Subject: Escapements for the meter workshops

We buy by tender for the meter workshops of several provincial electricity and gas utilities. Meters ride in carriers down gravity tracks into drying ovens and cold chambers, and must be let through one at a time. We need a pneumatic double rod escapement: two air-driven rods, side by side, whose fingers take turns in blocking the track. One finger must always be across it, even if the valve is switched halfway. We expect to order 1,000 a year, at no more than C$400 each.

Our schedule lists a 3/4 in bore size and a 3/4 in stroke, settable on site down to 4 mm. Theoretical pull is 159 N at 6 bar, to the nearest newton. Each rod carries 1.8 kg at about 0.5 m/s and takes 17.8 N sideways at its finger. A changeover may last 0.2 s at 6 bar, and a blocking finger may drop back 0.64 mm at most. Air comes at 2 to 10 bar, oiled or dry, from one 4-port valve through two 1/8 NPT lines, one on each side. Some units hang upright and must lift their load at 2 bar. Expect -25 to +70 °C, with condensation.

The unit must fit our plates and fingers. Two #10 screws sit 54.0 mm apart, with a second pair 43.4 mm behind that varies by 1.5 mm either way. Older plates use two 1/4-20 screws from below, 54.0 mm apart and 19.1 mm behind the front pair. The rods lie 28.5 mm apart and 15.1 mm above the plate, and their tips reach 65.3 mm ahead of the front screws. Fingers fit flats 11.05 mm across and 25.4 mm long, with two 10-32 screws 6.35 and 19.05 mm from the tip.

Without mounting screws and air fittings the unit may be 72 mm wide, 34 high and 210 long, rods out. The unit rides on a light swing arm, so keep it under 0.85 kg. Our fitters change seals themselves.

We know you are a small machine shop. Tooling must stay within C$5,000, and one fitter will build all the units.

## Design

**What the track asks for**

The rods may never both be in, whatever the valve does. The interlock therefore has to be mechanical and hold a rod at full pull.

The schedule's "3/4 in bore" is a size class. A true 19.05 mm bore with a 7.94 mm shank pulls 0.6 × π/4 × (19.05² − 7.94²) = 141 N, which is too little. A 20 mm bore gives 264.6 mm² and 158.8 N, or 159 N to the nearest newton. At 10 bar it pulls 265 N and pushes 314 N.

The other load cases are 17.8 N sideways at the finger, 1.8 kg stopped from 0.5 m/s at either end, and a lift at 2 bar.

**Choosing the interlock and the guides**

| Question | Chosen | Alternative | Why it loses |
|---|---|---|---|
| Keeping one finger out | Shuttle between the rods | Rack and pinion, rods moving oppositely | At mid-stroke both fingers are half withdrawn |
| | | Latch above the rods | 21.4 deck + 7.8 latch + 6.35 cover = 35.5 mm; the limit is 34 |
| Shuttle's ends | Half-round, line contact | Domed pin, point contact | About 6 GPa at 10 bar |
| Stopping twist | Square rod in a lined channel | Round rod with a 6 mm guide rod outside the mounting screws | About 77 mm wide; the limit is 72 |
| Guide length | 26.1 mm | 52.2 mm | Edge load falls from 42 to 30 N, but length grows to 214 mm |
| Speed control | Fixed chokes | Two needle valves | Opened too far, they would let a loaded rod strike too fast; short strokes need them besides the chokes |
| Body | Milled from bar | Die cast | The die alone would exceed the tooling limit |

**How the shuttle decides**

The squares are 28.5 − 12.45 = 16.05 mm apart. Between one square and the other rod's shank there are 18.3 mm. A shuttle 17.8 mm long fits the second gap but not the first, so only one square can pass it.

The waiting rod drops back about 0.3 mm. The 1 mm rounded edge of its shoulder then meets the shuttle's 3.9 mm end radius at 50°. At 10 bar the contact force is 265 / sin 50° = 346 N. Over a line of about 11.6 mm this gives roughly 1.17 GPa, so both surfaces are hardened steel. Once the other rod is fully out, the same slope pushes the shuttle across. It needs no spring.

**Guiding a square rod**

The channels are open at the top, so an ordinary cutter reaches them and no broach is needed. PTFE strips 0.8 mm thick line all four sides, with 0.1 mm of total play. The square is 75 mm long: 47.9 outside, 26.1 in the guide and 1 for the rounded shoulder. It therefore fills the whole guide when fully out.

The side load acts 35.2 mm ahead of the front face. The front edge of the guide carries 17.8 × (35.2 + 26.1) / 26.1 = 42 N. The rear end carries more: at 10 bar the wedged shuttle presses each rod outward with 265 / tan 50° = 222 N.

The cover is the upper bearing and shuts the shuttle in. Its key has 0.15 mm of play in the body's keyway. The screw holes have 0.33 mm, so if the cover slips, the key stops it before the screws do.

**Air without outside tubes**

Each port feeds the rear of its own piston and the front of the other. Two 3 mm holes run forward between the bores. A cross drilling joins each to the front of one bore, and a pressed steel ball closes its mouth. One moulded seal surrounds both bores, and its slanted bar gives each bore one air way.

All air passes a 1 mm choke, in and out. Sonic exhaust carries about 199 m/s × 0.785 mm² × 0.85 = 133 cm³/s. Over 264.6 mm² that is 0.50 m/s going out.

The piston ring is squeezed by only a tenth. At 2 bar the pull is 53 N, against 19 N of weight and an estimated 21 N of drag.

**Stopping 1.8 kg**

Load and rod together bring ½ × 1.91 × 0.5² = 0.24 J. At the front, a polyurethane washer on the piston meets the bore floor. If it gives 0.32 mm, the peak is 2 × 0.24 / 0.32, or about 1.5 kN.

At the rear, the rod's solid end stands 0.6 mm behind the piston and meets the adjuster. The blow bypasses the piston thread. An estimated 5.7 kN on the 5.1 mm end face is 280 MPa. Fatigue from these blows, at the rod's thread relief and in the cap's screws, has yet to be worked out.

The adjuster shortens the stroke to 3.17 mm. At that setting the rod's shoulder is just behind the shuttle's middle, so the interlock still works, with about 0.07 mm more drop-back.

**Fitting the customer's plate**

The rear screws need slots, with 4.3 mm between end centres. At 54 mm spacing these would leave no wall beside the bores, so the bores end at 32.9 mm, where the slots begin. At their closest, slot and bore are 1.1 mm apart.

**Pieces and how they are made**

| Piece | Material | Process and what it asks |
|---|---|---|
| Body | 6061-T6, hardcoated | Milled from flat bar, drilled, honed; all pockets open upward |
| Cover | 6061-T6, hardcoated | Milled on two faces; liner beds masked |
| Cap | 6061-T6 | Milled on both faces and both flanks |
| Rod | 42CrMo4, nickel plated | Square bar milled, shank turned, running surfaces hardened and ground |
| Piston | 7075-T6 | Turned; outside, grooves, pilot and thread in one chucking |
| Bushing | Acetal | Turned, pressed in; a bead holds it in the cold |
| Shuttle | 440C stainless steel | Milled, hardened, flanks and faces ground |
| Liners | Filled PTFE | Cut from etched tape and bonded |
| Cap seal | Nitrile | Moulded; the only piece that needs a mould |

Aluminium is needed for mass. The body weighs about 0.29 kg and would weigh 0.84 kg in steel.

Steel that is only blackened or bare is weakly protected against condensation. The shuttle is therefore of hardened stainless steel, and the balls are stainless too. The screws and adjusters have a zinc flake coating, because electroplating could embrittle them.

O-rings, stop pads, screws, adjusters, jam nuts, thread seals, balls and the label are bought. There are no cables, and the only hoses are the two supply lines.

**Building and servicing**

1. Press in the balls. Bond the liners, with a gauge bar in each channel while they cure.
2. Fit the rod seals and bushings from the rear, and the rods from the front.
3. Push each rod in and screw its piston on at the bore's mouth, to 3 N m with thread locker.
4. Drop in the shuttle and gauge the drop-back. A pad 0.1 mm thicker or thinner corrects it.
5. Fit cover, cap seal, cap and adjusters.

For new seals, the cap comes off, the pistons unscrew and the rods draw out forwards. A collet puller draws each bushing by its inner groove.

**Check against the brief**

| Target | Verdict |
|---|---|
| One finger always out | Met by the shuttle's length: 17.8 mm against a gap of 16.15 mm, guide play included |
| 3/4 in size and stroke | Met: 20 mm bore, 19.05 mm stroke |
| Stroke down to 4 mm | Met: 3.17 mm |
| 159 N at 6 bar | Met as rounded: 158.8 N, no margin |
| 1.8 kg at 0.5 m/s | To be tested at full stroke; missed on short strokes without meter-out fittings |
| 17.8 N sideways | 42 N at the guide's front edge, about 255 N at its rear with the shuttle wedged at 10 bar; liner wear, which adds to the drop-back, to be tested |
| Changeover 0.2 s | To be tested; estimate 0.15 to 0.17 s |
| Drop-back 0.64 mm | To be gauged on every unit; 0.30 nominal; at worst, with 0.20 of tolerances, 0.09 of guide play and 0.07 of pad squeeze at 10 bar, an estimated 0.66 at full stroke and 0.73 at the shortest: both miss, and a thicker pad must correct them |
| Lift at 2 bar | To be tested; 53 N against about 40 N |
| 10 bar, oiled or dry air | To be tested for leaks, wear and fatigue of the shuttle, and for seal life on grease alone; nitrile and polyurethane withstand mineral oil |
| -25 to +70 °C, condensation | To be tested, also for rust on the adjusters' points, where the rods' blows wear the coating off |
| Plates, fingers, ports | Met: screws 54.0 mm apart, slots 43.4 ± 2.15 mm and 1/4-20 holes 19.1 mm behind the front pair; rods 28.5 mm apart, 15.1 mm up, tips 65.3 mm ahead; flats 11.05 × 25.4 mm, 10-32 holes 6.35 and 19.05 mm from the tip; one 1/8 NPT port on each side |
| 72 × 34 × 210 mm | Met: 64.5 × 30.3 × 188.1 mm |
| 0.85 kg | Met by estimate without the two meter-out valves: about 0.73 kg; not shown with them, as together they must stay under 0.12 kg |
| Seal changes by fitters | To be tested; needs a pin driver and a collet puller |
| One fitter, 1,000 a year | Build time to be tested, machining time to be worked out |
| C$400; C$5,000 tooling | Not costed, which must be done before release; bar stock, bought O-rings and a single mould serve them, but two meter-out valves and the rust protection add to the price |

Three weak spots remain:

- The rear stop has no cushion. A loaded short stroke could reach an estimated 0.8 m/s, so it needs meter-out valves. We must deliver every unit with one in each port, lockable and rated for -25 to +70 °C, which adds to the price; fitters must close them down before shortening a stroke. Whether they hold 0.5 m/s at 4 mm stroke within the 0.2 s changeover, and on the first stroke after the air was off, has to be tested. Until a valve is found that does so, takes a 1/8 NPT line and weighs less than 60 g, the rated load at 0.5 m/s is missed on short strokes.
- The shuttle contact at 10 bar is close to its fatigue limit, estimated at 1.2 to 1.4 GPa. The stainless steel's wear and contact fatigue at that pressure have to be tested. The blow of a loaded rod dropping back onto the shuttle comes on top and must be calculated first; if it passes the limit, cams and shuttle need larger radii.
- The cap seal is a special part, so workshops must stock it.

The model that follows doesn't have the meter-out valves yet, and they hold up its release.

design.py (build123d, millimetres) builds the pieces and their assembly, and ends with product, the parts list, where each made piece names the folder of its shop programs. Its other words: bodies: what moves as one, the first standing still; joins: how the copies of a body hold; joints: a tree, each at 0 in the pose drawn; after: joints that move first; holds_by: the pair that keeps a setting, or hand, or load; stops: copies that meet at the end of a range; followers: pushed along until they touch; order: each copy with the way it comes from, and how far; show: about six seconds of the product at work; stands: false if it is held, hung or bolted down; mounted: what a wall, door or bench holds; comes_out: pulls right out; pushed: stays until it is moved on; yearly: how many are made in a year; spec: the ratings, loads, sizes and flows of such a product; drives: what moves each axis; tools: tool points with their payload.

FILE: design.py
"""Pneumatic double rod escapement, 3/4 in bore and stroke, heavy duty, with stroke adjusters.

X runs across the body, Y along the rods from the body's rear face, Z up from the mounting face.
Both rods stand fully out. Each port feeds the rear of its own piston and the front of the other;
the shuttle lets a rod go in only while the other one is out.
"""
from math import hypot, pi, radians, sqrt, tan

from build123d import *


# Threads: major diameter, pitch, tap drill
NO8 = (4.17, 0.794, 3.45)  # 8-32 UNC
NO10 = (4.83, 0.794, 4.05)  # 10-32 UNF
QUARTER = (6.35, 1.27, 5.1)  # 1/4-20 UNC
STUD = (6.35, 0.907, 5.5)  # 1/4-28 UNF
THREE_EIGHTHS = (9.53, 1.058, 8.5)  # 3/8-24 UNF
TAP_DRILL_POINT, DRILL_POINT = 140, 118
MOUTH = 0.2  # countersink beyond a hole or thread
EDGE_BREAK, ROOT_R = 0.2, 0.5  # outer edges, and the roots of step and keyway
LEAD, SHORT_LEAD, LEAD_ANGLE = 0.7, 0.5, 30  # lengths and slope of the lead-ins that seals and liners pass
LEAD_SLOPE = tan(radians(LEAD_ANGLE))

# Socket cap screws 8-32, ASME B18.3
HEAD_D, HEAD_H, HEAD_KEY, HEAD_SOCKET = 6.86, 4.17, 3.57, 2.3
SHORT_SCREW, LONG_SCREW = 9.53, 19.05
SCREW_HOLE, SCREW_SINK, SINK_DEPTH = 4.5, 7.3, 4.3
TAP_DEPTH, TAP_DRILL_DEPTH = 9.5, 12

# Axes
ROD_PITCH, AXIS_Z, STROKE = 28.5, 15.1, 19.05
ROD_X = ROD_PITCH / 2
SIDES = (1, -1)

# Body
BODY_L, BODY_W, BODY_H = 98.6, 64.5, 30.2
BLOCK_L = 45.1  # the raised block that holds the cylinders
MOUNT_X, MOUNT_D = 27, 5.5  # for #10 screws, 54 apart
MOUNT_Y = BODY_L - 17.4
SLOT_Y, SLOT_TRAVEL = MOUNT_Y - 43.4, 4.3
TAPPED_MOUNT_Y = MOUNT_Y - 19.1
COVER_SCREW_INSET, RIB_SCREW_Y = 6, 86
COVER_SCREWS = [(s * MOUNT_X, y) for s in SIDES for y in (BLOCK_L + COVER_SCREW_INSET, BODY_L - COVER_SCREW_INSET)] + [(0, RIB_SCREW_Y)]
CAP_SCREW_RISE = 10.3
CAP_SCREWS = [(s * MOUNT_X, t * CAP_SCREW_RISE) for s in SIDES for t in SIDES]

# Rod
SQUARE, SQUARE_L, PROJECTION = 12.45, 75, 47.9
SHOULDER_Y = BODY_L + PROJECTION - SQUARE_L
FLATS, FLATS_L = 11.05, 25.4
TIP_HOLE, TIP_HOLE_PITCH, TIP_SINK = 6.35, 12.7, 5.6
TIP_HOLES = [SQUARE_L - TIP_HOLE - k * TIP_HOLE_PITCH for k in range(2)]
SHANK_D = 7.94
FLARE_D, FLARE_R = 10.4, 5.6  # the shank flares into the shoulder, inside the paths of the shuttle and of the cams' cutter
FLARE_L = sqrt(FLARE_R**2 - (FLARE_R - (FLARE_D - SHANK_D) / 2) ** 2)
CAM_R = 1  # the shoulder's upright edges are rounded into the flanks: they are the cams, and bear on the shuttle along a line
STUD_L, RELIEF_D, RELIEF_W = 9.9, 5.1, 1.85  # the piston screws onto this stud, whose solid end stands out behind it as the rear stop

# Guides
LINER_T, GUIDE_PLAY, LINER_GAP = 0.8, 0.1, 0.3
BOND = 0.1  # epoxy on bare metal; it cures against a gauge bar, and so takes up the scatter of tape and channel
BED = LINER_T + BOND
GUIDE = SQUARE + GUIDE_PLAY
CHANNEL_W = GUIDE + 2 * BED
LINER_PROUD = 0.4  # of the flat liners over floor and cover
DECK_Z, FLOOR_Z = AXIS_Z + GUIDE / 2, AXIS_Z - GUIDE / 2 - LINER_PROUD
BED_Z = AXIS_Z - GUIDE / 2 - BED
LINER_L = 26.1
LINER_Y, RIB_Y = BODY_L - LINER_L / 2, BODY_L - LINER_L
SIDE_LINER_H = DECK_Z - FLOOR_Z - LINER_GAP / 2
BED_L, BED_R = 23.1, 2.2  # each flat liner lies in a closed bed
TAB_L, TAB_H = 8, 2.2  # each side liner has a tab
WELL_L, WELL_W, WELL_DEPTH = 11, 4, 2.5  # in the channel's floor: it locates the tab and takes the spare epoxy
WELL_X = (CHANNEL_W - WELL_W) / 2
POCKET_W, POCKET_R, POCKET_Y, POCKET_END = 14.6, 6.35, 46.7, 76
RECESS_Y, RECESS_W, RECESS_DEPTH = 52.3, 7.95, 1.9  # cross keyway in the centre rib

# Shuttle: longer than the gap between the squares, shorter than that between a square and the other shank.
# With one rod in, the other drops back 0.3 until its cam meets the shuttle at 50 degrees; under 0 it would jam, and 0.64 is allowed.
# These tolerances keep it within 0.2 of that: bore floor to slot 0.04, cam to the shank's end 0.04, pilot floor to the piston's nose 0.02,
# stop pad 0.05, shuttle's length 0.02, pitch of the guides 0.04.
SHUTTLE_L, SHUTTLE_W, SHUTTLE_EDGE, SHUTTLE_PLAY = 17.8, 7.8, 0.3, 0.15
SHUTTLE_SLOT = SHUTTLE_W + SHUTTLE_PLAY
SHUTTLE_H = DECK_Z - FLOOR_Z - SHUTTLE_PLAY
SHUTTLE_Y = RIB_Y - SHUTTLE_SLOT / 2
SHUTTLE_X = 1  # it stands behind the right rod
SHUTTLE_REACH = ROD_X - (SHUTTLE_L - SHUTTLE_W + SQUARE) / 2 + CAM_R - sqrt((CAM_R + SHUTTLE_W / 2) ** 2 - (SHOULDER_Y + CAM_R - SHUTTLE_Y) ** 2)  # from the middle to a cam

# Cylinders
BORE_D = 20  # honed, H8 when coated
BORE_DEPTH = 32.9
SEAT_D, SEAT_DEPTH = 13.2, 10.1  # H7, for the bushing
GLAND_D, GLAND_W, GLAND_EDGE, SHANK_HOLE = 11, 2.3, 0.3, 8.4  # the rod seal's room, which the bushing shuts
VENT_D, VENT_DEPTH, VENT_X = 4, 0.8, 7.9  # lets the air under the stop pad
BUSH_D, BUSH_BORE, BUSH_L, BUSH_EDGE = SEAT_D + 0.08, 8.2, 6.6, 0.3  # pressed against the seat's shoulder, which closes its bore by 0.08
BEAD_H, BEAD_W = 0.15, 0.8  # round the bushing's middle: it holds in the cold, where the acetal shrinks out of its press fit
LOCK_D, LOCK_W = 13.7, 1.6  # groove in the seat, into which the bead snaps
PULL_D, PULL_W = 9.6, 1.3  # groove in the bushing: it holds grease, and a collet puller draws the bushing by it for a change of seal
PAD_D, PAD_BORE, PAD_T = 18, 11.5, 1.5  # the front stop: it rides on the piston and meets the floor of the bore
PISTON_D, PISTON_L, PISTON_EDGE = BORE_D - 0.3, 8.9, 0.3  # it runs clear of the bore
NOSE_L = 3.2  # as wide as the pad, so that the air way stays open with the rod out
HUB_D, HUB_L = 12.6, 4.2  # enters the seat, and stays 0.8 off the bushing
PAD_GROOVE_D, PAD_GROOVE_W = 11.8, 1.6  # the pad is stretched into it
GROOVE_D, GROOVE_W, GROOVE_Z = 15.5, 3.15, 1.3  # a light squeeze of a tenth, so that 2 bar lift the rated load
PILOT_D, PILOT_DEPTH = 8, 3.8  # centres the piston on the shank
PILOT_GROOVE_D, PILOT_GROOVE_W, PILOT_LIP = 9.5, 1.3, 1.1  # for the seal between piston and shank
PIN_D, PIN_DEPTH, PIN_X = 2.4, 2.5, 5.5  # holes for the pin driver that tightens the piston
PISTON_RING, ROD_RING, PILOT_RING = (15.5, 2.5), (7.65, 1.78), (7.5, 1)  # O-rings: bore and cord
PISTON_Y = BORE_DEPTH - PAD_T - PISTON_L
HUB_END = PISTON_L + HUB_L
SHANK_L = SHOULDER_Y - (PISTON_Y + HUB_END - PILOT_DEPTH)
SEAT_END = BORE_DEPTH + SEAT_DEPTH
LOCK_END = SEAT_END - (BUSH_L - LOCK_W) / 2
BEAD_FOOT = BEAD_W + 2 * BEAD_H / LEAD_SLOPE

# Air ways: two holes run forward between the bores, and a plugged cross drilling joins each to the front of one bore
WAY_D, WAY_RISE, CROSS_Y = 3, 8, 29.4
CROSS_D, CROSS_PAST = 3.4, 0.5  # reamed H7 for the ball
BALL_D, BALL_SUNK = 3.5, 0.1
SEAL_R, SEAL_SLANT = 12.2, 25  # centre line of the cap seal, and the lean of its bar between the bores
SEAL_CORD, SEAL_BAR_CORD, SEAL_GROOVE_W = 1.7, 1.66, 2.2
SEAL_GROOVE_DEPTH = 1.35  # squeezes the cord by a fifth
SEAL_BAR_X = SEAL_R * tan(radians(SEAL_SLANT))

COVER_T, COVER_GAP = 6.35, 0.3
COVER_Y = BLOCK_L + COVER_GAP
KEY_L, KEY_W, KEY_H, KEY_R, KEY_EDGE = 13, RECESS_W - 0.15, 1.5, 1.5, 0.4
TAPPED_MOUNT_HOLE = 6.6
ROD_WAY_W = 13.2  # clears the rod, and keeps the side liners down in their wells

CAP_T = 15.9
SPIGOT_D, SPIGOT_H, SPIGOT_EDGE = BORE_D - 0.15, 2.5, 0.5
PORT_Y, PORT_THREAD, PORT_DEPTH = 7.9, 10, 11.5  # a flat-bottomed port in each flank; a short-projection taper tap is at gauge size at this depth
NPT_MOUTH, NPT_TAPER = 10.24, 1 / 16  # 1/8-27 NPT, ASME B1.20.1: major diameter at the port's mouth, and its taper
NPT = (round(NPT_MOUTH - PORT_THREAD * NPT_TAPER, 2), 0.941, 8.45)  # the thread is cut tapered, but drawn and listed by its small end
FEED_X, FEED_D, FEED_DEPTH = 21.6, 3, 3  # from the port to the rear of its own piston
CHOKE_D, CHOKE_DEPTH = 1, 7  # between port and feed hole: all air passes it, in and out, and it holds the rods to about 0.5 m/s
LINK_W, LINK_DEPTH, LINK_R = 3.2, 1.5, 7.6  # slot from the bore to its air way, beginning LINK_R from the bore's axis
LINK_SPAN = hypot(ROD_X, WAY_RISE)
LINK_START = (ROD_X * (1 - LINK_R / LINK_SPAN), WAY_RISE * LINK_R / LINK_SPAN)

# Stroke adjusters: flat point set screw 3/8-24 x 1 3/4, jam nut and thread seal
ADJUSTER_L, ADJUSTER_KEY, ADJUSTER_SOCKET, ADJUSTER_EDGE, ADJUSTER_POINT = 44.45, 4.76, 5, 0.9, 5.2
ADJUSTER_Y = SHOULDER_Y - SHANK_L - STUD_L - STROKE  # its point meets the end of the rod, so the blow passes no joint
LEAST_STROKE = 3.17
NUT_AF, NUT_H, NUT_FACE = 14.29, 5.56, 14
WASHER_D, WASHER_BORE, WASHER_T, LIP_BORE, LIP_PROUD = 19.05, 12.6, 1.6, 9.2, 0.2

# Label, left blank
LABEL_W, LABEL_L, LABEL_R, LABEL_T, LABEL_Y = 31.75, 19.05, 1.6, 0.1, 24.7

ON_FLOOR = (Align.CENTER, Align.MIN, Align.MIN)
ON_AXIS = (Align.CENTER, Align.MIN, Align.CENTER)
REAR = Plane.XZ.shift_origin((0, 0, AXIS_Z))  # the body's rear face, about the height of the rods


def turned(*points):
    """A solid of revolution about Z through (radius, z) points."""
    with BuildPart() as solid:
        with BuildSketch(Plane.XZ):
            Polygon(*points, align=None)
        revolve(axis=Axis.Z)
    return solid.part


def point_length(d, angle=TAP_DRILL_POINT):
    """How far a drill's tip runs ahead of its full diameter."""
    return d / 2 / tan(radians(angle / 2))


def drilled(d, depth, mouth=0):
    """A blind hole from z = 0 downward, with the drill's point."""
    rim = [(d / 2 + mouth, 0), (d / 2, -mouth)] if mouth else [(d / 2, 0)]
    return turned((0, 0), *rim, (d / 2, -depth), (0, -depth - point_length(d, DRILL_POINT)))


def tapped(thread, depth=TAP_DEPTH, drill_depth=TAP_DRILL_DEPTH, point=TAP_DRILL_POINT, mouth=MOUTH):
    """A blind tapped hole from z = 0 downward, countersunk."""
    r, core = thread[0] / 2, thread[2] / 2
    return turned((0, 0), (r + mouth, 0), (r, -mouth), (r, -depth), (core, -depth), (core, -drill_depth), (0, -drill_depth - point_length(2 * core, point)))


def through(d, length, mouth=MOUTH):
    """A through hole from z = 0 downward, countersunk at both ends."""
    r = d / 2
    return turned((0, 0), (r + mouth, 0), (r, -mouth), (r, mouth - length), (r + mouth, -length), (0, -length))


def cylinder_room():
    """Bore, bushing seat with its groove, seal gland and shank hole from z = 0 downward, with their lead-ins."""
    gland_end = SEAT_END + GLAND_W
    return turned(
        (0, 0), (BORE_D / 2 + LEAD * LEAD_SLOPE, 0), (BORE_D / 2, -LEAD), (BORE_D / 2, -BORE_DEPTH),
        (SEAT_D / 2 + SHORT_LEAD * LEAD_SLOPE, -BORE_DEPTH), (SEAT_D / 2, -BORE_DEPTH - SHORT_LEAD),
        (SEAT_D / 2, LOCK_W - LOCK_END), (LOCK_D / 2, LOCK_W - LOCK_END), (LOCK_D / 2, -LOCK_END), (SEAT_D / 2, -LOCK_END), (SEAT_D / 2, -SEAT_END),
        (GLAND_D / 2 + GLAND_EDGE, -SEAT_END), (GLAND_D / 2, -SEAT_END - GLAND_EDGE), (GLAND_D / 2, -gland_end),
        (SHANK_HOLE / 2, -gland_end), (SHANK_HOLE / 2, -POCKET_Y - POCKET_R), (0, -POCKET_Y - POCKET_R))


def flank(side, y, z):
    """A plane on the right (1) or left (-1) flank, its normal pointing outward."""
    return Plane((side * BODY_W / 2, y, z), z_dir=(side, 0, 0))


def make_body():
    with BuildPart() as body:
        Box(BODY_W, BODY_L, DECK_Z, align=ON_FLOOR)
        Box(BODY_W, BLOCK_L, BODY_H, align=ON_FLOOR)
        fillet(body.edges().filter_by(Axis.X).group_by(Axis.Y)[1].sort_by(Axis.Z)[0], ROOT_R)
        faces = body.faces()
        chamfer({edge for face in (faces.sort_by(Axis.Z)[0], faces.sort_by(Axis.Z)[-1], faces.sort_by(Axis.Y)[0]) for edge in face.edges()}, EDGE_BREAK)
        # Channels, shank pockets and the shuttle's slot share one floor
        with BuildSketch(Plane.XY.offset(FLOOR_Z)):
            with Locations(*[(s * ROD_X, POCKET_Y) for s in SIDES]):
                RectangleRounded(POCKET_W, POCKET_END - POCKET_Y, POCKET_R, align=ON_FLOOR[:2])
            with Locations(*[(s * ROD_X, SHUTTLE_Y) for s in SIDES]):
                Rectangle(CHANNEL_W, BODY_L - SHUTTLE_Y, align=ON_FLOOR[:2])
            with Locations((0, SHUTTLE_Y)):
                Rectangle(ROD_PITCH, SHUTTLE_SLOT)
        extrude(amount=DECK_Z - FLOOR_Z, mode=Mode.SUBTRACT)
        with BuildSketch(Plane.YZ):
            with Locations((RECESS_Y + RECESS_W / 2, DECK_Z)):
                RectangleRounded(RECESS_W, 2 * RECESS_DEPTH, ROOT_R)
        extrude(amount=ROD_X, both=True, mode=Mode.SUBTRACT)
        # Beds of the lower liners, and wells for the side liners' tabs
        with BuildSketch(Plane.XY.offset(FLOOR_Z)):
            with Locations(*[(s * ROD_X, LINER_Y) for s in SIDES]):
                RectangleRounded(GUIDE, BED_L, BED_R)
        extrude(amount=BED_Z - FLOOR_Z, mode=Mode.SUBTRACT)
        with BuildSketch(Plane.XY.offset(FLOOR_Z)):
            with Locations(*[(s * ROD_X + t * WELL_X, LINER_Y) for s in SIDES for t in SIDES]):
                SlotOverall(WELL_L, WELL_W, rotation=90)
        extrude(amount=-WELL_DEPTH, mode=Mode.SUBTRACT)
        # Mounting slots and holes, and the cover's screws
        with BuildSketch():
            with Locations(*[(s * MOUNT_X, SLOT_Y) for s in SIDES]):
                SlotCenterToCenter(SLOT_TRAVEL, MOUNT_D, rotation=90)
        extrude(amount=BODY_H, mode=Mode.SUBTRACT)
        for y, d in ((MOUNT_Y, MOUNT_D), (TAPPED_MOUNT_Y, QUARTER[0])):
            with Locations(*[(s * MOUNT_X, y, DECK_Z) for s in SIDES]):
                add(through(d, DECK_Z), mode=Mode.SUBTRACT)
        with Locations(*[(x, y, DECK_Z) for x, y in COVER_SCREWS]):
            add(tapped(NO8), mode=Mode.SUBTRACT)
        # Rear face: cylinders, cap screws, air ways
        with Locations(REAR):
            with Locations(*[(s * ROD_X, 0) for s in SIDES]):
                add(cylinder_room(), mode=Mode.SUBTRACT)
            with Locations(*CAP_SCREWS):
                add(tapped(NO8), mode=Mode.SUBTRACT)
            with Locations(*[(0, s * WAY_RISE) for s in SIDES]):
                add(drilled(WAY_D, CROSS_Y), mode=Mode.SUBTRACT)
            with Locations(*[(s * (ROD_X - VENT_X), 0) for s in SIDES]):
                Hole(VENT_D / 2, BORE_DEPTH + VENT_DEPTH)
        with Locations(*[flank(s, CROSS_Y, AXIS_Z - s * WAY_RISE) for s in SIDES]):
            add(drilled(CROSS_D, BODY_W / 2 + CROSS_PAST, MOUTH), mode=Mode.SUBTRACT)
        # The seal's groove runs round both bores; its slanted bar gives each bore one air way
        with BuildSketch(REAR):
            SlotCenterToCenter(ROD_PITCH, 2 * SEAL_R + SEAL_GROOVE_W)
            SlotCenterToCenter(ROD_PITCH, 2 * SEAL_R - SEAL_GROOVE_W, mode=Mode.SUBTRACT)
            Rectangle(SEAL_GROOVE_W, 2 * hypot(SEAL_BAR_X, SEAL_R), rotation=SEAL_SLANT)
        extrude(amount=-SEAL_GROOVE_DEPTH, mode=Mode.SUBTRACT)
    return body.part


def make_rod():
    """Along Y, from the shoulder."""
    r, stud, relief, end = SHANK_D / 2, STUD[0] / 2, RELIEF_D / 2, -SHANK_L - STUD_L
    with BuildPart() as rod:
        Box(SQUARE, SQUARE_L - FLATS_L, SQUARE, align=ON_AXIS)
        with Locations((0, SQUARE_L - FLATS_L, 0)):
            Box(FLATS, FLATS_L, SQUARE, align=ON_AXIS)
        chamfer(rod.edges().filter_by(Axis.Y), EDGE_BREAK)
        # The two cams, and lead-ins above and below for the flat liners
        with BuildSketch() as plan:
            Rectangle(SQUARE, SQUARE_L, align=ON_AXIS[:2])
            fillet(plan.vertices().group_by(Axis.Y)[0], CAM_R)
        extrude(amount=SQUARE, both=True, mode=Mode.INTERSECT)
        with BuildSketch(Plane.YZ):
            Polygon((0, SQUARE / 2 - CAM_R * LEAD_SLOPE), (CAM_R, SQUARE / 2), (0, SQUARE / 2), align=None)
            mirror(about=Plane.XZ)
        extrude(amount=SQUARE, both=True, mode=Mode.SUBTRACT)
        # Flare, shank and stud
        with BuildSketch():
            with BuildLine():
                Polyline((FLARE_D / 2, 0), (0, 0), (0, end), (relief, end), (stud, end + stud - relief), (stud, -SHANK_L - RELIEF_W), (relief, -SHANK_L - RELIEF_W),
                         (relief, -SHANK_L), (r - SHORT_LEAD * LEAD_SLOPE, -SHANK_L), (r, SHORT_LEAD - SHANK_L), (r, -FLARE_L))
                TangentArc((r, -FLARE_L), (FLARE_D / 2, 0), tangent=(0, 1))
            make_face()
        revolve(axis=Axis.Y)
        # The user's finger is screwed to the flats: 10-32 UNF
        with Locations(*[Plane((FLATS / 2, y, 0), z_dir=(1, 0, 0)) for y in TIP_HOLES]):
            add(through(NO10[0], FLATS, (TIP_SINK - NO10[0]) / 2), mode=Mode.SUBTRACT)
    return rod.part


def ring(outer, inner, z, width):
    """A plain ring about Z, from z upward."""
    return turned((inner / 2, z), (outer / 2, z), (outer / 2, z + width), (inner / 2, z + width))


def make_piston():
    """Along Z, from its rear face."""
    land = PISTON_L - NOSE_L
    with BuildPart() as piston:
        with BuildSketch():
            Circle(PISTON_D / 2)
        extrude(amount=land)
        chamfer(piston.edges().filter_by(GeomType.CIRCLE), PISTON_EDGE)
        with BuildSketch(Plane.XY.offset(land)):
            Circle(PAD_D / 2)
        extrude(amount=NOSE_L)
        with BuildSketch(Plane.XY.offset(PISTON_L)):
            Circle(HUB_D / 2)
        extrude(amount=HUB_L)
        with Locations((0, 0, HUB_END)):
            Hole(PILOT_D / 2, PILOT_DEPTH)
        chamfer(piston.edges().filter_by(GeomType.CIRCLE).group_by(Axis.Z)[-1], PISTON_EDGE)
        # Grooves of piston seal, stop pad and pilot seal
        add(ring(PISTON_D, GROOVE_D, GROOVE_Z, GROOVE_W), mode=Mode.SUBTRACT)
        add(ring(HUB_D, PAD_GROOVE_D, PISTON_L, PAD_GROOVE_W), mode=Mode.SUBTRACT)
        add(ring(PILOT_GROOVE_D, PILOT_D, HUB_END - PILOT_LIP - PILOT_GROOVE_W, PILOT_GROOVE_W), mode=Mode.SUBTRACT)
        with Locations(Plane.XY.rotated((180, 0, 0))):
            add(through(STUD[0], HUB_END), mode=Mode.SUBTRACT)
            with Locations(*[(s * PIN_X, 0) for s in SIDES]):
                add(drilled(PIN_D, PIN_DEPTH), mode=Mode.SUBTRACT)
    return piston.part


def make_bushing():
    """Along Z; it goes in either way round."""
    r, middle = BUSH_D / 2, BUSH_L / 2
    with BuildPart() as bushing:
        with BuildSketch():
            Circle(BUSH_D / 2)
            Circle(BUSH_BORE / 2, mode=Mode.SUBTRACT)
        extrude(amount=BUSH_L)
        chamfer(bushing.edges().filter_by(GeomType.CIRCLE), BUSH_EDGE)
        add(turned((r, middle - BEAD_FOOT / 2), (r + BEAD_H, middle - BEAD_W / 2), (r + BEAD_H, middle + BEAD_W / 2), (r, middle + BEAD_FOOT / 2)))
        add(ring(PULL_D, BUSH_BORE, (BUSH_L - PULL_W) / 2, PULL_W), mode=Mode.SUBTRACT)
    return bushing.part


def make_shuttle():
    with BuildPart() as shuttle:
        with BuildSketch():
            SlotOverall(SHUTTLE_L, SHUTTLE_W)
        extrude(amount=SHUTTLE_H)
        chamfer(shuttle.edges().group_by(Axis.Z)[0], SHUTTLE_EDGE)
    return shuttle.part


def make_side_liner():
    """Its lower edge runs along X."""
    with BuildPart() as liner:
        with BuildSketch():
            Rectangle(LINER_L, SIDE_LINER_H, align=(Align.CENTER, Align.MIN))
            Rectangle(TAB_L, TAB_H, align=(Align.CENTER, Align.MAX))
        extrude(amount=LINER_T)
    return liner.part


def make_flat_liner():
    with BuildPart() as liner:
        with BuildSketch():
            RectangleRounded(GUIDE - LINER_GAP, BED_L - LINER_GAP, BED_R)  # under and over the rod
        extrude(amount=LINER_T)
    return liner.part


def make_cover():
    """Its underside lies at z = 0; X and Y are the body's."""
    with BuildPart() as cover:
        with Locations((0, COVER_Y, 0)):
            Box(BODY_W, BODY_L - COVER_Y, COVER_T, align=ON_FLOOR)
        chamfer(cover.edges().filter_by(Plane.XY), EDGE_BREAK)
        with BuildSketch(Plane.XY.shift_origin((0, RECESS_Y + RECESS_W / 2, 0))):
            RectangleRounded(KEY_L, KEY_W, KEY_R)
        extrude(amount=-KEY_H)
        chamfer(cover.edges().group_by(Axis.Z)[0], KEY_EDGE)
        # Ways of the rods, and in them the beds of the upper liners
        with Locations(*[(s * ROD_X, COVER_Y, 0) for s in SIDES]):
            Box(ROD_WAY_W, BODY_L - COVER_Y, LINER_PROUD, align=ON_FLOOR, mode=Mode.SUBTRACT)
        with BuildSketch():
            with Locations(*[(s * ROD_X, LINER_Y) for s in SIDES]):
                RectangleRounded(GUIDE, BED_L, BED_R)
        extrude(amount=BED, mode=Mode.SUBTRACT)
        with Locations(*[(x, y, COVER_T) for x, y in COVER_SCREWS]):
            CounterBoreHole(SCREW_HOLE / 2, SCREW_SINK / 2, SINK_DEPTH)
        for y, d in ((MOUNT_Y, MOUNT_D), (TAPPED_MOUNT_Y, TAPPED_MOUNT_HOLE)):
            with Locations(*[(s * MOUNT_X, y, COVER_T) for s in SIDES]):
                add(through(d, COVER_T), mode=Mode.SUBTRACT)
    return cover.part


def make_cap():
    """The middle of its sealing face is the origin; the spigots point to +Y."""
    inner, outer = Plane.ZX.offset(SPIGOT_H), Plane.XZ.offset(CAP_T)
    with BuildPart() as cap:
        Box(BODY_W, CAP_T, BODY_H, align=(Align.CENTER, Align.MAX, Align.CENTER))
        chamfer(cap.edges().filter_by(Plane.XZ), EDGE_BREAK)
        with BuildSketch(Plane.XZ):
            with Locations(*[(s * ROD_X, 0) for s in SIDES]):
                Circle(SPIGOT_D / 2)
        extrude(amount=-SPIGOT_H)
        chamfer(cap.edges().group_by(Axis.Y)[-1], SPIGOT_EDGE)
        with Locations(outer):
            with Locations(*[(s * ROD_X, 0) for s in SIDES]):
                add(through(THREE_EIGHTHS[0], CAP_T + SPIGOT_H), mode=Mode.SUBTRACT)
            with Locations(*CAP_SCREWS):
                CounterBoreHole(SCREW_HOLE / 2, SCREW_SINK / 2, SINK_DEPTH)
        # Ports, feed holes with their chokes, and the slots to the body's air ways
        with Locations(*[flank(s, -PORT_Y, 0) for s in SIDES]):
            add(tapped(NPT, PORT_THREAD, PORT_DEPTH, 180, MOUTH + (NPT_MOUTH - NPT[0]) / 2), mode=Mode.SUBTRACT)
        with Locations(inner):
            with Locations(*[(0, s * FEED_X) for s in SIDES]):
                add(drilled(FEED_D, FEED_DEPTH), mode=Mode.SUBTRACT)
                add(drilled(CHOKE_D, CHOKE_DEPTH), mode=Mode.SUBTRACT)
        with BuildSketch(Plane.XZ.offset(LINK_DEPTH)):
            for s in SIDES:
                SlotCenterPoint((s * LINK_START[0] / 2, s * (LINK_START[1] + WAY_RISE) / 2), (0, s * WAY_RISE), LINK_W)
        extrude(amount=-LINK_DEPTH - SPIGOT_H, mode=Mode.SUBTRACT)
    return cap.part


def make_cap_seal():
    """One moulded cord round both bores with a bar between them; its middle plane is z = 0."""
    with BuildPart() as seal:
        with BuildLine() as path:
            Line((-ROD_X, SEAL_R), (ROD_X, SEAL_R))
            ThreePointArc((ROD_X, SEAL_R), (ROD_X + SEAL_R, 0), (ROD_X, -SEAL_R))
            Line((ROD_X, -SEAL_R), (-ROD_X, -SEAL_R))
            ThreePointArc((-ROD_X, -SEAL_R), (-ROD_X - SEAL_R, 0), (-ROD_X, SEAL_R))
        with BuildSketch(Plane((-ROD_X, SEAL_R, 0), x_dir=(0, 1, 0), z_dir=(1, 0, 0))):
            Circle(SEAL_CORD / 2)
        sweep(path=path.wire())
        with BuildSketch(Plane((0, 0, 0), x_dir=(SEAL_R, SEAL_BAR_X, 0), z_dir=(-SEAL_BAR_X, SEAL_R, 0))):
            Circle(SEAL_BAR_CORD / 2)
        extrude(amount=hypot(SEAL_BAR_X, SEAL_R), both=True)
    return seal.part


def o_ring(bore, cord):
    with BuildPart() as seal:
        Torus((bore + cord) / 2, cord / 2)
    return seal.part


def make_piston_seal():
    return o_ring(*PISTON_RING)


def make_rod_seal():
    return o_ring(*ROD_RING)


def make_pilot_seal():
    return o_ring(*PILOT_RING)


def make_stop_pad():
    with BuildPart() as pad:
        with BuildSketch():
            Circle(PAD_D / 2)
            Circle(PAD_BORE / 2, mode=Mode.SUBTRACT)
        extrude(amount=PAD_T)
    return pad.part


def cap_screw(length):
    """The face under the head lies at z = 0."""
    with BuildPart() as screw:
        Cylinder(HEAD_D / 2, HEAD_H, align=(Align.CENTER, Align.CENTER, Align.MIN))
        Cylinder(NO8[0] / 2, length, align=(Align.CENTER, Align.CENTER, Align.MAX))
        ends = screw.edges().filter_by(GeomType.CIRCLE).sort_by(Axis.Z)
        chamfer([ends[0], ends[-1]], NO8[1] / 2)
        with BuildSketch(Plane.XY.offset(HEAD_H)):
            RegularPolygon(HEAD_KEY / 2, 6, major_radius=False)
        extrude(amount=-HEAD_SOCKET, mode=Mode.SUBTRACT)
    return screw.part


def make_cover_screw():
    return cap_screw(SHORT_SCREW)


def make_cap_screw():
    return cap_screw(LONG_SCREW)


def make_adjuster():
    """Its point lies at z = 0."""
    with BuildPart() as screw:
        Cylinder(THREE_EIGHTHS[0] / 2, ADJUSTER_L, align=(Align.CENTER, Align.CENTER, Align.MIN))
        chamfer(screw.edges().group_by(Axis.Z)[0], (THREE_EIGHTHS[0] - ADJUSTER_POINT) / 2)
        chamfer(screw.edges().group_by(Axis.Z)[-1], ADJUSTER_EDGE)
        with BuildSketch(Plane.XY.offset(ADJUSTER_L)):
            RegularPolygon(ADJUSTER_KEY / 2, 6, major_radius=False)
        extrude(amount=-ADJUSTER_SOCKET, mode=Mode.SUBTRACT)
    return screw.part


def make_jam_nut():
    r, flat, corner = THREE_EIGHTHS[0] / 2, NUT_FACE / 2, 0.6 * NUT_AF
    drop = (corner - flat) * tan(radians(30))
    with BuildPart() as nut:
        with BuildSketch():
            RegularPolygon(NUT_AF / 2, 6, major_radius=False)
        extrude(amount=NUT_H)
        add(turned((r, 0), (flat, 0), (corner, drop), (corner, NUT_H - drop), (flat, NUT_H), (r, NUT_H)), mode=Mode.INTERSECT)
    return nut.part


def make_thread_seal_washer():
    with BuildPart() as washer:
        with BuildSketch():
            Circle(WASHER_D / 2)
            Circle(WASHER_BORE / 2, mode=Mode.SUBTRACT)
        extrude(amount=WASHER_T)
    return washer.part


def make_thread_seal_lip():
    """Bonded inside the washer; the nut squeezes it into the thread and onto the cap."""
    inner, outer = LIP_BORE / 2, WASHER_BORE / 2
    near, far = inner + (outer - inner) / 3, outer - (outer - inner) / 4
    return turned((inner, WASHER_T / 4), (near, -LIP_PROUD), (far, -LIP_PROUD), (outer, 0), (outer, WASHER_T), (far, WASHER_T + LIP_PROUD), (near, WASHER_T + LIP_PROUD), (inner, WASHER_T * 3 / 4))


def make_ball_plug():
    with BuildPart() as ball:
        Sphere(BALL_D / 2)
    return ball.part


def make_label():
    with BuildPart() as label:
        with BuildSketch():
            RectangleRounded(LABEL_W, LABEL_L, LABEL_R)
        extrude(amount=LABEL_T)
    return label.part


def forward(x, y, z=AXIS_Z):
    """A place whose Z points toward the rod tips."""
    return Location((x, y, z), (-90, 0, 0))


def rearward(x, y, z=AXIS_Z):
    """A place whose Z points away from the rod tips."""
    return Location((x, y, z), (90, 0, 0))


if __name__ == "__main__":
    body, rod, piston, bushing, shuttle = make_body(), make_rod(), make_piston(), make_bushing(), make_shuttle()
    side_liner, flat_liner, cover, cap, cap_seal = make_side_liner(), make_flat_liner(), make_cover(), make_cap(), make_cap_seal()
    piston_seal, rod_seal, stop_pad, ball_plug, label = make_piston_seal(), make_rod_seal(), make_stop_pad(), make_ball_plug(), make_label()
    pilot_seal, cover_screw, long_screw = make_pilot_seal(), make_cover_screw(), make_cap_screw()
    adjuster, jam_nut, washer, lip = make_adjuster(), make_jam_nut(), make_thread_seal_washer(), make_thread_seal_lip()
    assembly = Compound(children=[
        Location((0, 0, 0)) * body,  # Body-1
        *[Location((s * (BODY_W / 2 - BALL_SUNK - BALL_D / 2), CROSS_Y, AXIS_Z - s * WAY_RISE)) * ball_plug for s in SIDES],  # Ball plug
        *[Location((s * ROD_X, LINER_Y, z)) * flat_liner for z in (BED_Z + BOND, DECK_Z) for s in SIDES],  # Flat liner
        *[Location((s * ROD_X + t * GUIDE / 2, LINER_Y, FLOOR_Z), (90, t * 90, 0)) * side_liner for s in SIDES for t in SIDES],  # Side liner
        *[forward(s * ROD_X, SEAT_END + GLAND_W / 2) * rod_seal for s in SIDES],  # Rod seal
        *[forward(s * ROD_X, SEAT_END - BUSH_L) * bushing for s in SIDES],  # Bushing
        *[Location((s * ROD_X, SHOULDER_Y, AXIS_Z)) * rod for s in SIDES],  # Rod
        *[forward(s * ROD_X, PISTON_Y + PISTON_L) * stop_pad for s in SIDES],  # Stop pad
        *[forward(s * ROD_X, PISTON_Y) * piston for s in SIDES],  # Piston
        *[forward(s * ROD_X, PISTON_Y + GROOVE_Z + GROOVE_W / 2) * piston_seal for s in SIDES],  # Piston seal
        *[forward(s * ROD_X, PISTON_Y + HUB_END - PILOT_LIP - PILOT_GROOVE_W / 2) * pilot_seal for s in SIDES],  # Pilot seal
        Location((SHUTTLE_X, SHUTTLE_Y, FLOOR_Z)) * shuttle,  # Shuttle-1
        Location((0, 0, DECK_Z)) * cover,  # Cover-1
        *[Location((x, y, DECK_Z + COVER_T - SINK_DEPTH)) * cover_screw for x, y in COVER_SCREWS],  # Cover screw
        rearward(0, SEAL_GROOVE_DEPTH / 2) * cap_seal,  # Cap seal-1
        Location((0, 0, AXIS_Z)) * cap,  # Cap-1
        *[rearward(x, SINK_DEPTH - CAP_T, AXIS_Z + z) * long_screw for x, z in CAP_SCREWS],  # Cap screw
        *[rearward(s * ROD_X, ADJUSTER_Y) * adjuster for s in SIDES],  # Adjuster
        *[rearward(s * ROD_X, -CAP_T) * washer for s in SIDES],  # Thread seal washer
        *[rearward(s * ROD_X, -CAP_T) * lip for s in SIDES],  # Thread seal lip
        *[rearward(s * ROD_X, -CAP_T - WASHER_T) * jam_nut for s in SIDES],  # Jam nut
        Location((0, LABEL_Y, BODY_H)) * label,  # Label-1
    ])


def copies(name, *numbers):
    return [f"{name}-{n}" for n in numbers]


def thread(kind, male, start, end):
    return {"male": male, "d": kind[0], "pitch": kind[1], "from": start, "to": end}


def screw_entry(size, length, grams):
    return {"bought": f"socket head cap screw 8-32 x {size} with zinc flake coating and locking patch, ASME B18.3", "material": "alloy steel", "finish": "zinc steel", "grams": grams, "threads": [thread(NO8, True, [0, 0, 0], [0, 0, -length])]}


def o_ring_entry(size):
    return {"bought": f"ORING {size[0]}x{size[1]}", "material": "rubber NBR"}


def pull(bar):
    """Newtons with which a rod goes in; it goes out with a fifth more."""
    return round(bar / 10 * pi / 4 * (BORE_D**2 - SHANK_D**2))


RODS = (("right", 1, 1), ("left", 2, -1))  # name, number of its copies, side
WORKING_BAR, MOST_BAR, TYPICAL_LOAD = 6, 10, 17.8
FINGER_Y = SHOULDER_Y + SQUARE_L - FLATS_L / 2
SETTING = round(360 * (STROKE - LEAST_STROKE) / THREE_EIGHTHS[1])  # degrees of an adjuster from full to least stroke
NUT_OFF = round(360 * (ADJUSTER_L - ADJUSTER_Y - CAP_T - WASHER_T + 1) / THREE_EIGHTHS[1])
HARDCOAT, LINER_COLOUR = "#55534a anodised aluminium", "#6b3a2e plastic"
THREAD_SEAL = "thread seal 3/8 x 3/4 x 0.064 in, steel washer with a bonded nitrile lip"
UP, FRONT, BACK = [0, 0, 1], [0, 1, 0], [0, -1, 0]

product = {
    "name": "Pneumatic double rod escapement, 3/4 in bore and stroke",
    "yearly": 1000,
    # The hardcoat carries PTFE and is masked off the liners' beds, the rods' nickel is electroless, and the liners are filled PTFE with an etched back
    "pieces": {
        "Body": {"folder": "body", "material": "aluminium 6061-T6", "finish": HARDCOAT},
        "Rod": {"folder": "rod", "material": "alloy steel 42CrMo4", "finish": "nickel", "threads": [thread(STUD, True, [0, -SHANK_L - RELIEF_W, 0], [0, -SHANK_L - STUD_L, 0])]},
        "Piston": {"folder": "piston", "material": "aluminium 7075-T6", "finish": "aluminium", "threads": [thread(STUD, False, [0, 0, 0], [0, 0, HUB_END - PILOT_DEPTH])]},
        "Bushing": {"folder": "bushing", "material": "acetal (POM)", "finish": "black plastic"},
        "Shuttle": {"folder": "shuttle", "material": "stainless steel 440C", "finish": "steel"},
        "Side liner": {"folder": "side_liner", "material": "PTFE", "finish": LINER_COLOUR},
        "Flat liner": {"folder": "flat_liner", "material": "PTFE", "finish": LINER_COLOUR},
        "Cover": {"folder": "cover", "material": "aluminium 6061-T6", "finish": HARDCOAT},
        "Cap": {"folder": "cap", "material": "aluminium 6061-T6", "finish": "aluminium", "threads": [
            *[thread(THREE_EIGHTHS, False, [s * ROD_X, -CAP_T, 0], [s * ROD_X, SPIGOT_H, 0]) for s in SIDES],
            *[thread(NPT, False, [s * BODY_W / 2, -PORT_Y, 0], [s * (BODY_W / 2 - PORT_THREAD), -PORT_Y, 0]) for s in SIDES]]},
        "Cap seal": {"folder": "cap_seal", "material": "rubber NBR", "finish": "black rubber"},
        "Piston seal": o_ring_entry(PISTON_RING),
        "Rod seal": o_ring_entry(ROD_RING),
        "Pilot seal": o_ring_entry(PILOT_RING),
        "Stop pad": {"bought": f"polyurethane washer {PAD_BORE} x {PAD_D} x {PAD_T}, 90 Shore A, thickness within 0.05", "material": "TPU", "finish": "#c8a23c plastic", "grams": 0.3},
        "Ball plug": {"bought": f"BALL {BALL_D}", "material": "stainless steel"},
        "Cover screw": screw_entry("3/8", SHORT_SCREW, 1.8),
        "Cap screw": screw_entry("3/4", LONG_SCREW, 2.6),
        "Adjuster": {"bought": "socket set screw 3/8-24 x 1 3/4, flat point, with zinc flake coating, ASME B18.3", "material": "alloy steel", "finish": "zinc steel", "grams": 21, "threads": [thread(THREE_EIGHTHS, True, [0, 0, ADJUSTER_L], [0, 0, 0])]},
        "Jam nut": {"bought": "hexagon jam nut 3/8-24, ASME B18.2.2", "material": "steel", "finish": "zinc steel", "grams": 4.8, "threads": [thread(THREE_EIGHTHS, False, [0, 0, 0], [0, 0, NUT_H])]},
        "Thread seal washer": {"bought": THREAD_SEAL, "material": "zinc steel", "finish": "zinc steel", "grams": 2},
        "Thread seal lip": {"bought": THREAD_SEAL, "material": "rubber NBR", "finish": "black rubber", "grams": 0.1},
        "Label": {"bought": "self-adhesive polyester label 1 1/4 x 3/4 in", "material": "PET", "finish": "white plastic", "grams": 0.1},
    },
    "bodies": {
        "frame": ["Body-1"],
        **{f"{name} rod": [f"{piece}-{n}" for piece in ("Rod", "Stop pad", "Piston", "Piston seal", "Pilot seal")] for name, n, s in RODS},
        "shuttle": ["Shuttle-1"],
        **{f"{name} adjuster": [f"Adjuster-{n}"] for name, n, s in RODS},
        **{f"{name} jam nut": [f"Jam nut-{n}"] for name, n, s in RODS},
    },
    "joins": [
        *[[c, "Body-1", "press"] for c in copies("Ball plug", 1, 2)],
        # A bushing is pressed in until its bead snaps into the seat's groove; the stop's blow passes it by
        *[[c, "Body-1", how] for c in copies("Bushing", 1, 2) for how in ("press", "snap")],
        # Removable thread locker on the stud
        *[[f"Piston-{n}", f"Rod-{n}", "glue"] for name, n, s in RODS],
        # The liners are bonded with epoxy, etched back to bare metal, and keyed by beds and tabs; the label is self-adhesive
        *[[c, "Body-1", "glue"] for c in copies("Flat liner", 1, 2) + copies("Side liner", 1, 2, 3, 4) + ["Label-1"]],
        *[[c, "Cover-1", "glue"] for c in copies("Flat liner", 3, 4)],
    ],
    "joints": [
        *[{"name": f"{name} rod", "type": "slide", "on": "frame", "moves": f"{name} rod", "at": [s * ROD_X, LINER_Y, AXIS_Z], "axis": FRONT, "range": [-STROKE, 0]} for name, n, s in RODS],
        {"name": "shuttle", "type": "slide", "on": "frame", "moves": "shuttle", "at": [SHUTTLE_X, SHUTTLE_Y, AXIS_Z], "axis": [1, 0, 0], "range": [-SHUTTLE_REACH - SHUTTLE_X, SHUTTLE_REACH - SHUTTLE_X]},
        # An adjuster can also be screwed right out; its range is the one in which it sets the stroke
        *[{"name": f"{name} stroke", "type": "screw", "on": "frame", "moves": f"{name} adjuster", "at": [s * ROD_X, 0, AXIS_Z], "axis": FRONT, "pitch": THREE_EIGHTHS[1],
           "range": [0, SETTING], "after": {f"{name} lock": -SETTING}, "holds_by": [f"Jam nut-{n}", f"Thread seal washer-{n}"]} for name, n, s in RODS],
        *[{"name": f"{name} lock", "type": "screw", "on": f"{name} adjuster", "moves": f"{name} jam nut", "at": [s * ROD_X, -CAP_T, AXIS_Z], "axis": FRONT, "pitch": THREE_EIGHTHS[1],
           "range": [-NUT_OFF, 0], "comes_out": True, "holds_by": [f"Jam nut-{n}", f"Thread seal washer-{n}"]} for name, n, s in RODS],
    ],
    "stops": [
        *[{"joint": f"{name} rod", "at": 0, "between": [f"Stop pad-{n}", "Body-1"]} for name, n, s in RODS],
        *[{"joint": f"{name} rod", "at": -STROKE, "between": [f"Rod-{n}", f"Adjuster-{n}"]} for name, n, s in RODS],
        *[{"joint": "shuttle", "at": s * SHUTTLE_REACH - SHUTTLE_X, "between": ["Shuttle-1", f"Rod-{n}"]} for name, n, s in RODS],
    ],
    "followers": [{"joint": "shuttle", "between": ["Shuttle-1", "Rod-1", "Rod-2"], "pushed": True}],
    # The ratings are the pull at 6 and 10 bar; the push is 188 and 314 N
    "drives": [{"joint": f"{name} rod", "by": ["Body-1", f"Piston-{n}"], "rated": pull(WORKING_BAR), "peak": pull(MOST_BAR), "speed": 500, "brake": False} for name, n, s in RODS],
    "tools": [{"on": f"Rod-{n}", "at": [s * ROD_X, FINGER_Y, AXIS_Z], "payload_kg": 1.8} for name, n, s in RODS],
    "order": [
        {"put": ["Body-1"]},
        *[{"put": [f"Ball plug-{n}"], "from": [s, 0, 0], "travel": 10} for name, n, s in RODS],
        {"put": copies("Flat liner", 1, 2), "from": UP, "travel": 20},
        {"put": copies("Side liner", 1, 2, 3, 4), "from": UP, "travel": 25},
        # The liners cure with a gauge bar of the guide's size clamped into each channel. From here on, all that slides or seals is greased
        {"put": copies("Rod seal", 1, 2), "from": BACK, "travel": 55},
        {"put": copies("Bushing", 1, 2), "from": BACK, "travel": 60},
        {"put": copies("Rod", 1, 2), "from": FRONT, "travel": 85},
        # With its rod pushed in and held by the flats, each piston is screwed on at the bore's mouth, to 3 N m
        *[step for name, n, s in RODS for step in (
            {"group": f"{name} piston", "steps": [
                {"put": [f"Piston-{n}"]},
                *[{"put": [f"{piece}-{n}"], "from": FRONT, "travel": 16} for piece in ("Piston seal", "Pilot seal", "Stop pad")]]},
            {"put": [f"@{name} piston"], "from": BACK, "travel": 75})],
        # Each rod's drop-back is gauged now; a pad 0.1 thicker or thinner corrects it
        {"put": ["Shuttle-1"], "from": UP, "travel": 25},
        # The upper liners cure on a flat plate, flush with the cover's underside
        {"group": "cover", "steps": [{"put": ["Cover-1"]}, {"put": copies("Flat liner", 3, 4), "from": [0, 0, -1], "travel": 10}]},
        {"put": ["@cover"], "from": UP, "travel": 65},
        {"put": copies("Cover screw", 1, 2, 3, 4, 5), "from": UP, "travel": 85},
        {"put": ["Cap seal-1"], "from": BACK, "travel": 85},
        {"put": ["Cap-1"], "from": BACK, "travel": 115},
        {"put": copies("Cap screw", 1, 2, 3, 4), "from": BACK, "travel": 145},
        {"put": copies("Adjuster", 1, 2), "from": BACK, "travel": 140},
        *[{"put": [f"Thread seal washer-{n}", f"Thread seal lip-{n}"], "from": BACK, "travel": 172} for name, n, s in RODS],
        {"put": copies("Jam nut", 1, 2), "from": BACK, "travel": 180},
        {"put": ["Label-1"], "from": UP, "travel": 10},
    ],
    "show": [{"move": {f"{name} rod": place}, "seconds": 0.75} for cycle in range(2) for name, n, s in RODS for place in (-STROKE, 0)],
    "stands": False,
    "mounted": ["Body-1"],
    "spec": {
        "grams": 710,
        "size": [BODY_W, 188.1, BODY_H],
        "mates": [["Cap-1", "1/8 NPT"]],
        "work": [{"drive": f"{name} rod", "by": "fluid", "out": f"{name} rod", "travel": STROKE, "newtons": TYPICAL_LOAD, "rated": pull(WORKING_BAR)} for name, n, s in RODS],
        "loads": [
            # The stops are sized for the rated 1.8 kg at 0.5 m/s, which the cap's chokes keep at full stroke: 1.5 kN on the pad, 5.7 kN on the rod's end.
            # With that load on a shortened stroke, meter-out fittings in the ports must keep it
            {"in": "Body-1", "bar": MOST_BAR},
            {"on": "Shuttle-1", "newtons": pull(MOST_BAR), "way": BACK},
            *[{"on": f"Rod-{n}", "newtons": TYPICAL_LOAD, "way": [s, 0, 0], "at": [s * ROD_X, FINGER_Y, AXIS_Z]} for name, n, s in RODS],
        ],
        # From each port through its choke to the rear of its own piston, and from there to the front of the other
        "flows": [
            {"of": "air", "bar": MOST_BAR, "in": start, "out": end, "bore": bore}
            for s in SIDES for start, end, bore in (
                ([s * (BODY_W / 2 - PORT_THREAD / 2), -PORT_Y, AXIS_Z], [s * ROD_X, PISTON_Y / 2, AXIS_Z], CHOKE_D),
                ([s * ROD_X, PISTON_Y / 2, AXIS_Z], [-s * (ROD_X + (BORE_D + PAD_D) / 4), CROSS_Y, AXIS_Z], 2))],
    },
}
